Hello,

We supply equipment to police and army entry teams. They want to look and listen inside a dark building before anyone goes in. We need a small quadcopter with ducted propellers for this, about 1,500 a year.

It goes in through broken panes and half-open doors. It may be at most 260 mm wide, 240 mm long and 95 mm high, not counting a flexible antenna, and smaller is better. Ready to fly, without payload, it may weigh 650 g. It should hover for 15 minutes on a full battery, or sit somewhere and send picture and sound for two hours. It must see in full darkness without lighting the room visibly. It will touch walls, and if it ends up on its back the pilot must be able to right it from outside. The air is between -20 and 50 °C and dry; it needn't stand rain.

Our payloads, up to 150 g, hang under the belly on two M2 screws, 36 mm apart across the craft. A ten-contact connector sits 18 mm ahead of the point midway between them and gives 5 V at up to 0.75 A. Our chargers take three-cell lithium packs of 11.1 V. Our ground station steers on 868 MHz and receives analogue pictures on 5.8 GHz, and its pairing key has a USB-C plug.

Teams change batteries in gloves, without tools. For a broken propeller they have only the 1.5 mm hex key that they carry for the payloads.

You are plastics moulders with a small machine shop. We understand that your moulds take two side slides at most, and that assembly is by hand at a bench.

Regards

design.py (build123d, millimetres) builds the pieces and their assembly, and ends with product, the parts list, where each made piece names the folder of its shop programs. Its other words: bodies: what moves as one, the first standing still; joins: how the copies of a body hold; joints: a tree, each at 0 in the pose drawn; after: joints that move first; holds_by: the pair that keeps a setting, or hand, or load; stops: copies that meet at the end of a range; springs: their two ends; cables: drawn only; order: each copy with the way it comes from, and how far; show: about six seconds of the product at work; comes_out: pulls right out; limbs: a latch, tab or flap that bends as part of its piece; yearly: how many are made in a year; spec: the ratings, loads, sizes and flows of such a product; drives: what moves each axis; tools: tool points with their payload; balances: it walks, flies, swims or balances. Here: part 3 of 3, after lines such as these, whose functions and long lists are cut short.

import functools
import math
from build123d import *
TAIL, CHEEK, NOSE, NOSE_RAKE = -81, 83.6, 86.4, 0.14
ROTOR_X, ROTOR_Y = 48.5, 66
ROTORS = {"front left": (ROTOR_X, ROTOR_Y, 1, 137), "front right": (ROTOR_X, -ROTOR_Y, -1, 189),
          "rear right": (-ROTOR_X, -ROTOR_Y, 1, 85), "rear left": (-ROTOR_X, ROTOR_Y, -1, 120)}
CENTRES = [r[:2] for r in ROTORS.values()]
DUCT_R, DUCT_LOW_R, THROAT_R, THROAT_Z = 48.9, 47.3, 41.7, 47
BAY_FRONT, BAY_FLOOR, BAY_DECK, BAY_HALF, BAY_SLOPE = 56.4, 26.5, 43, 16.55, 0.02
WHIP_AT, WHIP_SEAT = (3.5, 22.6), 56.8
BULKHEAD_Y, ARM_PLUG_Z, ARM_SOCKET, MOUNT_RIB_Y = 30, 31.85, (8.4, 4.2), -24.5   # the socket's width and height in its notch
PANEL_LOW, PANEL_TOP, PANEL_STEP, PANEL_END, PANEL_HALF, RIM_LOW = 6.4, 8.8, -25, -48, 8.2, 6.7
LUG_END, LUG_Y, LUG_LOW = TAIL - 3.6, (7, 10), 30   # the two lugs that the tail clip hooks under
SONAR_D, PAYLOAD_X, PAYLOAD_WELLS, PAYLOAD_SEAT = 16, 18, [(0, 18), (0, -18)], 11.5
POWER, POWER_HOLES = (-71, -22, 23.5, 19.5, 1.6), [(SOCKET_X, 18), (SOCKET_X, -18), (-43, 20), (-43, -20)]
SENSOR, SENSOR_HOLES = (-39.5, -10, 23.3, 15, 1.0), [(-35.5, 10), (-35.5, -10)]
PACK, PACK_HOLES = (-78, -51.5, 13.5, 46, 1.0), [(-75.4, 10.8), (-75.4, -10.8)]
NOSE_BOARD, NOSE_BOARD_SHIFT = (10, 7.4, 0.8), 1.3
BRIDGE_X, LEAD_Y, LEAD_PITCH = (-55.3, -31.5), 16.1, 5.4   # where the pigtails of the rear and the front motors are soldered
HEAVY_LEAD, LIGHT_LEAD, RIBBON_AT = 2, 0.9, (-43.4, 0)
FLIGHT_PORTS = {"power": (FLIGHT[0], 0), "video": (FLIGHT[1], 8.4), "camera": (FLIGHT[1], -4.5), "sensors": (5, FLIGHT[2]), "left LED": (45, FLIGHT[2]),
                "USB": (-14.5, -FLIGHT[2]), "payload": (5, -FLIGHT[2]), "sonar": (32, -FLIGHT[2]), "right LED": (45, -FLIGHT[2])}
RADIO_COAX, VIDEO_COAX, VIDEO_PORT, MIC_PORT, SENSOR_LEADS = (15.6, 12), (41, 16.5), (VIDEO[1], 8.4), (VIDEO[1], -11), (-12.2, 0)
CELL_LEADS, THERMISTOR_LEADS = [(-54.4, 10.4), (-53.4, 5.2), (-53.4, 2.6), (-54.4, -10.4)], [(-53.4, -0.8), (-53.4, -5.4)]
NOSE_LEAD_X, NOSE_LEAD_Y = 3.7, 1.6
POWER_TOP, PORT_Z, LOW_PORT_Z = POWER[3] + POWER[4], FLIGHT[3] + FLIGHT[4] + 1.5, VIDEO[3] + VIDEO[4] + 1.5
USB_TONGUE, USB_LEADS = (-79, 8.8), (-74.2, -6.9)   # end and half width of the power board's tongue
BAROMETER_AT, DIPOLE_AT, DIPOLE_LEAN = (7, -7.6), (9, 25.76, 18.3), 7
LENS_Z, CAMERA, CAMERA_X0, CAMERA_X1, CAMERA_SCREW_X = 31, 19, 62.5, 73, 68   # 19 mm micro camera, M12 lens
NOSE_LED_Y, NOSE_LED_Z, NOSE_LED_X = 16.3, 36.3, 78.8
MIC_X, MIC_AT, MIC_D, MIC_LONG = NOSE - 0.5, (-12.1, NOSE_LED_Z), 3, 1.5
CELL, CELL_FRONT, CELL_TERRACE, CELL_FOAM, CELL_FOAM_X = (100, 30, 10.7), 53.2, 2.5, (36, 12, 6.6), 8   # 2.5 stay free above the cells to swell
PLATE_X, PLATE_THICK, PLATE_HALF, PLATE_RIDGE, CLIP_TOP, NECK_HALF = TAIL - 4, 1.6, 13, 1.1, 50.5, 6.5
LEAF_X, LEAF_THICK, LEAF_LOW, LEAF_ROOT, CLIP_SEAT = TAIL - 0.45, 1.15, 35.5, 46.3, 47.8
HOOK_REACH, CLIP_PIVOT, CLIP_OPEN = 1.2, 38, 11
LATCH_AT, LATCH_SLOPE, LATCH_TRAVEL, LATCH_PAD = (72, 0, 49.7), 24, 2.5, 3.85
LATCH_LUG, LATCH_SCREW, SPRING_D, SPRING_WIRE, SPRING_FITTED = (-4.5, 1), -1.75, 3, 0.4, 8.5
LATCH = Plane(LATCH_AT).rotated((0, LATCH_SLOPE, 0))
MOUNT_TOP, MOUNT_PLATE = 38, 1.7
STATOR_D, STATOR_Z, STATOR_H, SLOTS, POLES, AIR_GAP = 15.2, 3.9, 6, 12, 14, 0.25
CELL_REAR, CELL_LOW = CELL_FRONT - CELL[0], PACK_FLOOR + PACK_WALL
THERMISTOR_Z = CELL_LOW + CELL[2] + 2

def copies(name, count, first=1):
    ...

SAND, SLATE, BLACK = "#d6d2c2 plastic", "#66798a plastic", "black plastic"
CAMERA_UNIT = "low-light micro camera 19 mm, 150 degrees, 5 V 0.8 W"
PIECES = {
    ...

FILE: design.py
    "Damper screw": {"bought": "thread-forming screw 2 x 6 with a 6 mm washer head", "material": "steel", "finish": "blackened steel", "grams": 0.3,
                     "threads": [{"male": True, "d": 2, "pitch": -0.9, "from": [0, 0, 0], "to": [0, 0, -6]}]},
    **{name: {"bought": "INSERT M2x3"} for name in ("Payload insert", "Heat sink insert")},
    "Thermal pad": {"bought": "thermal pad 19 x 14 x 1.5, 6 W/mK", "material": "silicone", "finish": "grey rubber", "grams": 1.1},
    "Barometer foam": {"bought": "open-cell foam cap 4.2 x 4.6 x 3", "material": "foam", "finish": "black foam", "grams": 0.01},
    "Board damper": {"bought": "flight controller damping grommet 7.2 x 4.8", "material": "silicone", "finish": "blue rubber", "grams": 0.1},
    "Front camera": {"bought": CAMERA_UNIT, "material": "ABS", "finish": BLACK, "grams": 9,
                     "threads": [{"male": False, "d": 2, "pitch": 0.4, "from": [CAMERA_SCREW_X, s * CAMERA / 2, 0], "to": [CAMERA_SCREW_X, s * 6, 0]} for s in (1, -1)]},
    "Camera lens": {"bought": CAMERA_UNIT, "material": "glass", "finish": "#14141c plastic", "grams": 0.3},
    "Nose LED": {"bought": "infrared LED 5 mm, 850 nm, 0.12 W", "material": "epoxy", "finish": "#202028 plastic", "grams": 0.1},
    "Belly LED": {"bought": "infrared LED 3535, 850 nm, 1 W", "material": "ceramic", "finish": "white plastic", "grams": 0.05},
    "Pairing LED": {"bought": "green LED 3 mm, 10 mA", "material": "epoxy", "finish": "clear", "grams": 0.1},
    "Pairing button": {"bought": "tactile switch 6 x 6 x 8, 12 V 50 mA", "material": "PA6", "finish": BLACK, "grams": 0.3},
    "Flow camera": {"bought": "optical flow camera module, SPI, 3.3 V 30 mA", "material": "PC", "finish": BLACK, "grams": 1},
    "Sonar": {"bought": "ultrasonic range sensor 16 mm, 40 kHz, 5 V 10 mA", "material": "aluminium", "finish": BLACK, "grams": 3},
    "Payload connector": {"bought": "spring-pin socket, 10 contacts, 2 A", "material": "PA6", "finish": "dark grey plastic", "grams": 1},
    "USB socket": {"bought": "USB-C receptacle, 16 pins, with four through-hole shell legs (GCT USB4105), 5 V", "material": "stainless steel", "finish": "steel", "grams": 1},
    "Microphone": {"bought": "electret microphone 3 x 1.5, 3 V", "material": "aluminium", "finish": "aluminium", "grams": 0.1},
    "Whip antenna": {"bought": "whip antenna 868/915 MHz with a U.FL lead", "material": "TPU", "finish": "#c4c2b8 plastic", "grams": 2},
    "Video antenna": {"bought": "adhesive printed dipole antenna 5.8 GHz with a U.FL lead", "material": "PET", "finish": BLACK, "grams": 0.6},
    "Motor socket": {"bought": "keyed panel socket, 3 poles at 2.5 mm, 10 A", "material": "PA6", "finish": BLACK, "grams": 0.4},
    "Motor plug": {"bought": "keyed, locking crimp plug, 3 poles at 2.5 mm, 10 A", "material": "PA6", "finish": BLACK, "grams": 0.4},
    "Battery socket": {"bought": "through-hole blade header, 3 poles, 45 A", "material": "PA6", "finish": BLACK, "grams": 2.8},
    "Battery plug": {"bought": "through-hole blade receptacle with floating contacts, 3 poles, 45 A", "material": "PA6", "finish": BLACK, "grams": 2},
    "Eject spring": {"bought": "conical compression spring, 12 / 5 across, wire 0.6, free length 9, 5 N when flat", "material": "stainless steel", "finish": "steel", "grams": 0.2},
    "Battery cell": {"bought": "lithium-polymer pouch cell 100 x 30 x 10.7, 3.7 V 3.2 Ah 20C", "material": "aluminium", "finish": "aluminium", "grams": 66.7},
    "Cell foam": {"bought": "adhesive polyurethane foam pad 36 x 12 x 6.6", "material": "foam", "finish": "black foam", "grams": 0.2},
    "Pack cushion": {"bought": "adhesive firm polyurethane foam pad 4 x 12 x 2.3", "material": "foam", "finish": "black foam", "grams": 0.05},
    "Cell thermistor": {"bought": "NTC thermistor 10k on a lead", "material": "epoxy", "finish": BLACK, "grams": 0.1},
}
TOP, BELOW, AHEAD, BEHIND = [0, 0, 1], [0, 0, -1], [1, 0, 0], [-1, 0, 0]
PROPELLERS = ["Propeller CCW-1", "Propeller CW-1", "Propeller CCW-2", "Propeller CW-2"]
DOWN_NOSE, OUT_OF_NOSE = list(LATCH.x_dir), list(LATCH.z_dir)


def put(names, way, travel):
    return {"put": [names] if isinstance(names, str) else names, "from": way, "travel": travel}


def in_latch(u, n):
    return list(LATCH.from_local_coords((u, 0, n)))


def drive_steps(k):
    """A motor, built aside and screwed to its mount; its leads are threaded through the mount and snapped into their plug, which is then plugged into the arm."""
    x, y = CENTRES[k - 1]
    bearing = lambda n: [f"Bearing outer ring-{n}", f"Bearing inner ring-{n}"]
    return [{"group": f"bell {k}", "steps": [{"put": [f"Motor bell-{k}"]}, put(f"Motor shaft-{k}", BELOW, 6), put(f"Flux ring-{k}", BELOW, 4), put(f"Rotor magnets-{k}", BELOW, 9)]},
            {"group": f"drive {k}", "steps": [{"put": [f"Motor base-{k}"]}, put(bearing(2 * k - 1), BELOW, 5), put(bearing(2 * k), TOP, 5),
                                              put([f"Stator core-{k}", f"Stator winding-{k}"], TOP, 10), put(f"@bell {k}", TOP, 14), put(f"Shaft washer-{k}", BELOW, 4),
                                              put(f"Shaft clip-{k}", [-math.copysign(1, y), 0, 0], 5), put(f"Motor mount-{k}", BELOW, 6), put(copies("Motor screw", 4, 4 * k - 3), BELOW, 8)]},
            put(f"Motor socket-{k}", TOP, 8), {"put": [f"Motor plug-{k}"], "path": [[0, math.copysign(3.6, y), 0], [0, 0, 8]]}, put(f"@drive {k}", TOP, 10)]


ORDER = [
    {"put": ["Hull-1"]}, put(copies("Payload insert", 2) + copies("Heat sink insert", 4), BELOW, 10), put(copies("Front foot", 2) + copies("Rear foot", 2), BELOW, 6),
    put("Heat sink-1", BELOW, 10), put("Heat sink screw-1", BELOW, 10), put("Fin grille-1", BELOW, 10), put(copies("Grille screw", 3), BELOW, 10), put(["Sonar-1", "Payload connector-1", "Thermal pad-1"], TOP, 30),
    {"put": ["Video antenna-1"], "path": [[0, -1, 0], [0, 0, 22]]},
    put("Video board-1", TOP, 25), put(copies("Board screw", 4, 5), TOP, 25),
    {"group": "sensors", "steps": [{"put": ["Sensor board-1"]}, put([*copies("Belly LED", 2), "Pairing LED-1", "Pairing button-1", "Flow camera-1"], BELOW, 6)]},
    put("@sensors", TOP, 30), put(copies("Board screw", 2, 9), TOP, 25),
    # header, ribbon, USB lead and the pigtails of the motors' sockets are soldered on the bench; the board is lowered, and slid back until the USB socket stands in the tail's opening
    {"group": "power", "steps": [{"put": ["Power board-1"]}, put(["USB socket-1", "Battery socket-1"], TOP, 5)]}, {"put": ["@power"], "path": [[1.6, 0, 0], [0, 0, 20]]},
    put(copies("Board screw", 4), TOP, 20),
    {"group": "flight controller", "steps": [{"put": ["Flight board-1"]}, put([*copies("Board damper", 4), "Barometer foam-1"], TOP, 6)]},
    put("@flight controller", TOP, 18), put(copies("Damper screw", 4), TOP, 16),
    *({"group": f"lamp {k}", "steps": [{"put": [f"Nose board-{k}"]}, put(f"Nose LED-{k}", AHEAD, 4)]} for k in (1, 2)),
    {"group": "nose", "steps": [{"put": ["Nose bezel-1"]}, put("Microphone-1", BEHIND, 26), put("@lamp 1", BEHIND, 28), put("@lamp 2", BEHIND, 28), put(["Front camera-1", "Camera lens-1"], BEHIND, 32),
                                put("Camera screw-1", [0, 1, 0], 8), put("Camera screw-2", [0, -1, 0], 8)]},
    put("@nose", [NOSE_RAKE + 0.01, 0, 1], 25), put(copies("Bezel screw", 2), TOP, 22),
    *(step for k in range(1, 5) for step in drive_steps(k)),
    put(copies("Arm screw", 12), TOP, 12), put(copies("Pod cap", 4), BELOW, 14), put(copies("Pod screw", 4), BELOW, 18),
    {"group": "top", "steps": [{"put": ["Upper frame-1"]}, put("Latch spring-1", [-v for v in OUT_OF_NOSE], 4), put("Latch slider-1", OUT_OF_NOSE, 6),
                               {"put": ["Latch bolt-1"], "path": [[0, 0, -3], [4, 0, 0], [0, 0, -22]]}, put("Latch screw-1", [-v for v in OUT_OF_NOSE], 8),
                               put(["Eject spring-1", "Pack cushion-1"], TOP, 34), put("Whip antenna-1", TOP, 10)]},
    # the whip's plug is pressed on in plain sight, with the frame held 60 above the hull; its loop is then taped to the frame's side through the bay's window
    put("@top", TOP, 30), put(copies("Shell screw", 4), TOP, 32), put(copies("Chin screw", 2), BELOW, 32),
    put(copies("Duct liner", 4), TOP, 20), put(PROPELLERS, TOP, 16), put(copies("Propeller screw", 12), TOP, 8),
    put(copies("Bar clip", 4), BELOW, 20), put(copies("Roll bar", 2), TOP, 22),
    {"group": "cells", "steps": [{"put": ["Battery cell-1"]}, *(put(name, TOP, 5) for name in ("Battery cell-2", "Battery cell-3", "Cell foam-1")), *(put(name, BEHIND, 5) for name in copies("Cell thermistor", 2))]},
    {"group": "pack", "steps": [{"put": ["Battery tray-1"]}, put("@cells", TOP, 26), put("Pack board-1", TOP, 14), put("Battery plug-1", BELOW, 14),
                                put("Tail clip-1", TOP, 26), put("Battery cover-1", TOP, 20)]},
    # no hand holds the latch aside: the pack pushes bolt and tail clip back by their ramps
    {**put("@pack", TOP, 30), "aside": {name: [LATCH_TRAVEL * v for v in DOWN_NOSE] for name in ("Latch slider-1", "Latch bolt-1", "Latch screw-1")}},
]

JOINS = [
    *([f"Duct liner-{k}", "Upper frame-1", "snap"] for k in range(1, 5)),
    *([name, "Upper frame-1", "snap"] for name in (*copies("Bar clip", 4), "Eject spring-1")),
    *([f"Roll bar-{bar}", f"Bar clip-{clip}", "snap"] for bar, clip in ((1, 1), (1, 4), (2, 2), (2, 3))),
    *([name, "Hull-1", "glue"] for name in (*copies("Front foot", 2), *copies("Rear foot", 2), "Sonar-1", "Payload connector-1")),
    ["Whip antenna-1", "Upper frame-1", "glue"], ["Microphone-1", "Nose bezel-1", "glue"], ["Pack board-1", "Battery tray-1", "glue"], ["Tail clip-1", "Battery tray-1", "glue"],
    *([name, "Battery cell-2", "glue"] for name in copies("Cell thermistor", 2)),
    # these stick by their own adhesive, the cells by double-sided tape
    ["Thermal pad-1", "Heat sink-1", "glue"], ["Video antenna-1", "Hull-1", "glue"], ["Barometer foam-1", "Flight board-1", "glue"], ["Pack cushion-1", "Upper frame-1", "glue"],
    ["Battery cell-1", "Battery tray-1", "glue"], ["Battery cell-2", "Battery cell-1", "glue"], ["Battery cell-3", "Battery cell-2", "glue"], ["Cell foam-1", "Battery cell-3", "glue"],
    # the inserts are set with heat, and hold by their knurls, which aren't drawn
    *([name, "Hull-1", "press"] for name in copies("Payload insert", 2) + copies("Heat sink insert", 4)),
    *([name, "Sensor board-1", "solder"] for name in (*copies("Belly LED", 2), "Pairing LED-1", "Pairing button-1", "Flow camera-1")),
    ["Battery plug-1", "Pack board-1", "solder"], ["Battery socket-1", "Power board-1", "solder"], ["USB socket-1", "Power board-1", "solder"],
    *([f"Motor plug-{k}", f"Motor socket-{k}", "snap"] for k in range(1, 5)),
    *(join for k in (1, 2) for join in ([f"Nose LED-{k}", f"Nose board-{k}", "solder"], [f"Nose LED-{k}", "Nose bezel-1", "glue"])),
    *(join for k in range(1, 5) for join in (
        [f"Stator core-{k}", f"Motor base-{k}", "glue"], [f"Motor shaft-{k}", f"Motor bell-{k}", "press"], [f"Flux ring-{k}", f"Motor bell-{k}", "glue"],
        [f"Rotor magnets-{k}", f"Flux ring-{k}", "glue"], *([f"Bearing outer ring-{n}", f"Motor base-{k}", "press"] for n in (2 * k - 1, 2 * k)))),
    # the inner rings are only a push fit, between the shaft's collar and the clip
    *([f"Bearing inner ring-{n}", f"Motor shaft-{k}", "press"] for k in range(1, 5) for n in (2 * k - 1, 2 * k)),
    ["Battery cover-1", "Battery tray-1", "weld"],   # by ultrasound, in the step joint
]


def cable(d, finish, *corners, body="frame"):
    """Straight runs between corners, which are rounded to three and a half diameters where there is room."""
    points = [Vector(p) for p in corners]
    ways = [(b - a).normalized() for a, b in zip(points, points[1:])]
    cuts = [0, *(3.5 * d * math.tan(math.radians(a.get_angle(b) / 2)) for a, b in zip(ways, ways[1:])), 0]
    through = []
    for a, b, way, first, last in zip(points, points[1:], ways, cuts, cuts[1:]):
        length = (b - a).length
        run = [a + way * first, b - way * last] if first + last < length - 0.3 or not first * last else [a + way * length * first / (first + last)]
        through += [[body, [round(v, 2) for v in p], [round(v, 3) for v in way]] for p in run]
    return {"d": d, "finish": finish, "through": through}

def lead(d, *corners):
    # A cable of several cores, drawn as its two outermost and without its keyed plug (JST SH)
    ends = {0: Vector(corners[1]) - Vector(corners[0]), len(corners) - 1: Vector(corners[-1]) - Vector(corners[-2])}
    aside = Vector(1, 1, 1) * 0.37 * d
    shifts = [aside - ends[k].normalized() * aside.dot(ends[k].normalized()) if k in ends else aside for k in range(len(corners))]
    return [cable(d, finish, *(Vector(p) + shift * way for p, shift in zip(corners, shifts))) for way, finish in ((1, "red rubber"), (-1, "black rubber"))]


def motor_leads(x, y, k):
    """A motor's lead, from the winding through the mount and past the arm's screw boss to its plug; and the socket's pigtail to the power board. k counts from the rear."""
    side, pole, (u, by, z) = math.copysign(1, y), x + 2.5 * (k - 1), ((-1.3, -3.1, 31.4), (0, 3.1, 30), (1.3, 3.1, 31.4))[k]
    own = [(x + u, ROTOR_Y - 6.3, MOUNT_TOP + STATOR_Z - 0.8), (x + u, ROTOR_Y - 6.3, z), (x + u, ROTOR_Y - 14, z), (x + by, ROTOR_Y - 18.6, z), (x + by, ROTOR_Y - 21.6, z),
           (pole, BULKHEAD_Y + 9.5, ARM_PLUG_Z)]
    pad, low, wall = BRIDGE_X[x > 0] + (k - 1) * LEAD_PITCH, POWER_TOP + 3.45, 27.1 - 1.25 * k
    tail = [(pole, BULKHEAD_Y - 3.5, ARM_PLUG_Z)]
    if x > 0:
        tail += [(pole, 22 - 1.2 * k, ARM_PLUG_Z), (28, 25.1, wall + 2), (pad + 12, 25.1, wall), (pad, 22.5, low)]
    else:
        tail += [(pole, 23.3, ARM_PLUG_Z), (pad, 22.6, low)]
    tail += [(pad, LEAD_Y, low), (pad, LEAD_Y, POWER_TOP)]
    return [cable(1.1, "black rubber", *((px, side * py, pz) for px, py, pz in way)) for way in (own, tail)]


def into(port, reach=5.5):
    """The last two corners of a cable that is plugged into a side of the flight board."""
    x, y = FLIGHT_PORTS[port]
    return [(x, y + math.copysign(reach, y), PORT_Z), (x, y, PORT_Z)]


def cell_lead(k, finish):
    """From a cell's tab to the pack board, counted from the plus."""
    (x, y), tab = CELL_LEADS[k], CELL_REAR - CELL_TERRACE
    z = CELL_LOW + CELL[2] * (2.5, 1.5, 0.5, 0.5)[k]
    top = z + (8 if k else 4)
    over = [(tab + 1.5, y, z + 0.25), (tab + 1.5, y, top), (x, y, top), (x, y, PACK[3] + PACK[4])]
    return cable(1, finish, *(over if k < 2 else [(tab, y, z), (x, y, 42.5), (x, y, PACK[3])]), body="pack")


# Rails
#   11.1 V, 11 A in hover, 20 A lasting and 41.2 A at the most, for seconds: three cells (64 A) > 60 A fuse > battery plug and socket (45 A) > shunt > power board.
#     The flight controller reads the pack's voltage and current, and the cells' temperature from a thermistor of its own on the plug's middle blade. It warns and
#     refuses to start from 55 C, and lands at 60 C or 3.4 V a cell. Only beyond these does the pack's protector cut the return: at 65 C, 2.9 V a cell or 60 A.
#     On the charger it balances the cells, and cuts the charge when any of them passes 4.25 V.
#   5 V, 3 A: step-down converter on the power board > thirteen-core ribbon > flight board > logic 0.3 A, sensor board 0.55 A, nose LEDs 0.08 A, sonar;
#     transmitter and camera 0.6 A, behind a switch that the controller opens when the pack is low; payload behind a limiter of 0.75 A. 2.3 A in all.
#   3.3 V: 0.6 A regulators on the power board (bridge controllers), the flight board (controller, sensors, radio) and the sensor board (flow camera).
#   Belly LEDs: 0.6 A in series, from a converter on the sensor board that holds their current.
# Drives: each motor has a three-phase bridge of its own on the power board (30 V, 35 A switches, for 10 A at the peak), three 24 AWG leads and a keyed plug in its arm.
#   There are no brakes or encoders: each bridge compares the back voltage with a star point. Each has a shunt of its own, and at 10 A shortens its pulses and runs on,
#   so that the four and the 5 V rail draw 4 x 10 + 1.2 A at any charge. A bridge stops, alone, only if its rotor stalls or its shunt reads 25 A; the common shunt stops nothing.
#   A radio command or a lost link stops all four; pulling the pack cuts the supply.
# Inputs of the flight board: front camera (three cores), sonar (four), USB-C socket on the power board's tongue (four), payload connector (ten), whip antenna (coax), and the sensor
#   board with flow camera, belly LEDs and pairing button (ten). It dims the nose LEDs, in series (two cores each). The video board (eight cores) takes the
#   microphone (two) and the video antenna (coax); a thermostat turns its transmitter down at 75 C. There is no fan: the rear rotors blow through the tail.
CABLES = [
    *(wire for x, y in CENTRES for k in range(3) for wire in motor_leads(x, y, k)),
    # the pack's outer two leads are flat braids of 2.5 mm2, drawn by their thickness; the links from cell to cell aren't drawn
    *(cell_lead(k, finish) for k, finish in enumerate(("red rubber", "white rubber", "white rubber", "black rubber"))),
    *(cable(0.5, "black rubber", (CELL_REAR - 1.2, y + pole, THERMISTOR_Z), (x, y + pole, 40), (x, y + pole, PACK[3]), body="pack") for x, y in THERMISTOR_LEADS for pole in (1, -1)),
    *lead(0.8, (*RIBBON_AT, POWER_TOP), (*RIBBON_AT, 24.1), (-30, 0, 24.1), (-25, 0, PORT_Z), (*FLIGHT_PORTS["power"], PORT_Z)),
    *lead(0.8, (*FLIGHT_PORTS["video"], PORT_Z), (61.2, VIDEO_PORT[1], PORT_Z), (61.2, VIDEO_PORT[1], LOW_PORT_Z), (*VIDEO_PORT, LOW_PORT_Z)),
    *lead(0.8, (CAMERA_X0, FLIGHT_PORTS["camera"][1], PORT_Z), (*FLIGHT_PORTS["camera"], PORT_Z)),
    *lead(0.8, (*SENSOR_LEADS, SENSOR[3] + SENSOR[4]), (*SENSOR_LEADS, 19), (SENSOR_LEADS[0], 23, 19), *into("sensors")),
    *lead(0.8, (*USB_LEADS, POWER[3]), (*USB_LEADS, 16.7), (-50, -5, 17.2), (-28, -21.5, 17.2), (-22, -23, 17.2), *into("USB")),
    *lead(0.8, (PAYLOAD_X, 0, 13), (PAYLOAD_X, 0, 17.9), (-6, -23.5, 17.9), *into("payload")),
    *lead(0.6, (0, 0, 17), (0, 0, 19.2), (25, -23, 19.2), *into("sonar")),
    *lead(0.6, (MIC_X - MIC_LONG, *MIC_AT), (81.6, -10.3, MIC_AT[1]), (74, -10.4, MIC_AT[1]), (61.5, MIC_PORT[1], MIC_AT[1]), (61.5, MIC_PORT[1], LOW_PORT_Z), (*MIC_PORT, LOW_PORT_Z)),
    *(cable(0.6, finish, (NOSE_LED_X - NOSE_BOARD[2], side * (NOSE_LED_Y - NOSE_LEAD_Y), NOSE_LED_Z + up * NOSE_LEAD_X), (73, side * (NOSE_LED_Y - NOSE_LEAD_Y), NOSE_LED_Z + up * NOSE_LEAD_X),
            (62, side * (21 + 0.5 * up), 26), *((x - 0.5 * up, y, z) for x, y, z in into(port, reach=4.5 + 0.5 * up)))
      for side, port in ((1, "left LED"), (-1, "right LED")) for up, finish in ((side, "red rubber"), (-side, "black rubber"))),
    # the whip's lead lies in a loop beside the bay, 65 longer than its way, and comes down between two dampers, clear of the bay's floor
    cable(1.1, "black rubber", (*WHIP_AT, WHIP_SEAT - 7), (WHIP_AT[0], 25.5, 35.5), (-16, 25.5, 35.5), (-16, 22.6, 47), (9, 21, 47), (9, 21.4, 33), (12.6, 21.2, 28.6),
          (12.6, 21.2, PORT_Z + 0.2), (*RADIO_COAX, PORT_Z + 0.2)),
    cable(1.1, "black rubber", (DIPOLE_AT[0] + 12, 24.7, LOW_PORT_Z), (VIDEO_COAX[0], 24.3, LOW_PORT_Z), (*VIDEO_COAX, LOW_PORT_Z)),
]

product = {
    "name": "Mk2 ducted quadcopter drone",
    "yearly": 1500,
    "pieces": PIECES,
    "bodies": {
        "frame": ["Hull-1"],
        **{f"{name} rotor": [PROPELLERS[k - 1], *(f"{piece}-{k}" for piece in ("Motor bell", "Flux ring", "Rotor magnets", "Motor shaft", "Shaft washer", "Shaft clip")),
                             *copies("Bearing inner ring", 2, 2 * k - 1), *copies("Propeller screw", 3, 3 * k - 2)] for k, name in enumerate(ROTORS, 1)},
        "latch": ["Latch slider-1", "Latch bolt-1", "Latch screw-1"],
        "pack": ["Battery tray-1", "Battery cover-1", "Tail clip-1", "Pack board-1", "Battery plug-1", "Cell foam-1", *copies("Cell thermistor", 2), *copies("Battery cell", 3)],
    },
    "joins": JOINS,
    "joints": [
        *({"name": name, "type": "hinge", "on": "frame", "moves": f"{name} rotor", "at": [x, y, THROAT_Z], "axis": [0, 0, hand]} for name, (x, y, hand, _) in ROTORS.items()),
        {"name": "battery latch", "type": "slide", "on": "frame", "moves": "latch", "at": in_latch(0, 0), "axis": DOWN_NOSE, "range": [0, LATCH_TRAVEL]},
        {"name": "battery", "type": "slide", "on": "frame", "moves": "pack", "at": [0, 0, BAY_FLOOR], "axis": TOP, "range": [0, 30], "comes_out": True,
         "holds_by": ["Battery tray-1", "Latch bolt-1"], "after": {"battery latch": LATCH_TRAVEL, "tail clip": CLIP_OPEN}},
    ],
    "limbs": [{"name": "tail clip", "of": "Tail clip-1", "box": [[PLATE_X - 4, -PLATE_HALF - 1, LUG_LOW - 5], [LEAF_X - LEAF_THICK - 0.4, PLATE_HALF + 1, CLIP_TOP + 1]],
               "at": [LEAF_X - LEAF_THICK / 2, 0, CLIP_PIVOT], "axis": [0, 1, 0], "range": [0, CLIP_OPEN]}],
    "stops": [{"joint": "battery latch", "at": at, "between": ["Latch slider-1", "Upper frame-1"]} for at in (0, LATCH_TRAVEL)]
             + [{"joint": "battery", "at": 0, "between": ["Battery tray-1", "Upper frame-1"]}],
    "springs": [{"copy": "Latch spring-1", "from": ["latch", in_latch(LATCH_LUG[1], -LATCH_PAD / 2)], "to": ["frame", in_latch(LATCH_LUG[1] + SPRING_FITTED, -LATCH_PAD / 2)]}],
    # 3.18 mN m per ampere: hover 17,900 rpm and 4.3 A, with the payload 5.2 A; 5.3 A lasting; full throttle 27,000 rpm and 9.7 A
    "drives": [{"joint": name, "by": [f"Stator core-{k}", f"Rotor magnets-{k}"], "rated": 0.016, "peak": 0.029, "speed": 27000 * 6, "brake": False} for k, name in enumerate(ROTORS, 1)],
    "tools": [{"on": "Hull-1", "at": [0, 0, PANEL_LOW], "payload_kg": 0.15}],
    "balances": True,
    "cables": CABLES,
    "order": ORDER,
    "show": [{"move": {name: 360 for name in ROTORS}, "seconds": 1.5}, {"light": True, "seconds": 0.5},
             {"move": {name: 3240 for name in ROTORS}, "seconds": 4, "steady": True}],
    "spec": {"grams": 620, "volts": 11.1, "watts": 125, "run_hours": 0.25, "celsius": [-20, 50], "ambient": 50, "rpm": 27000},
}
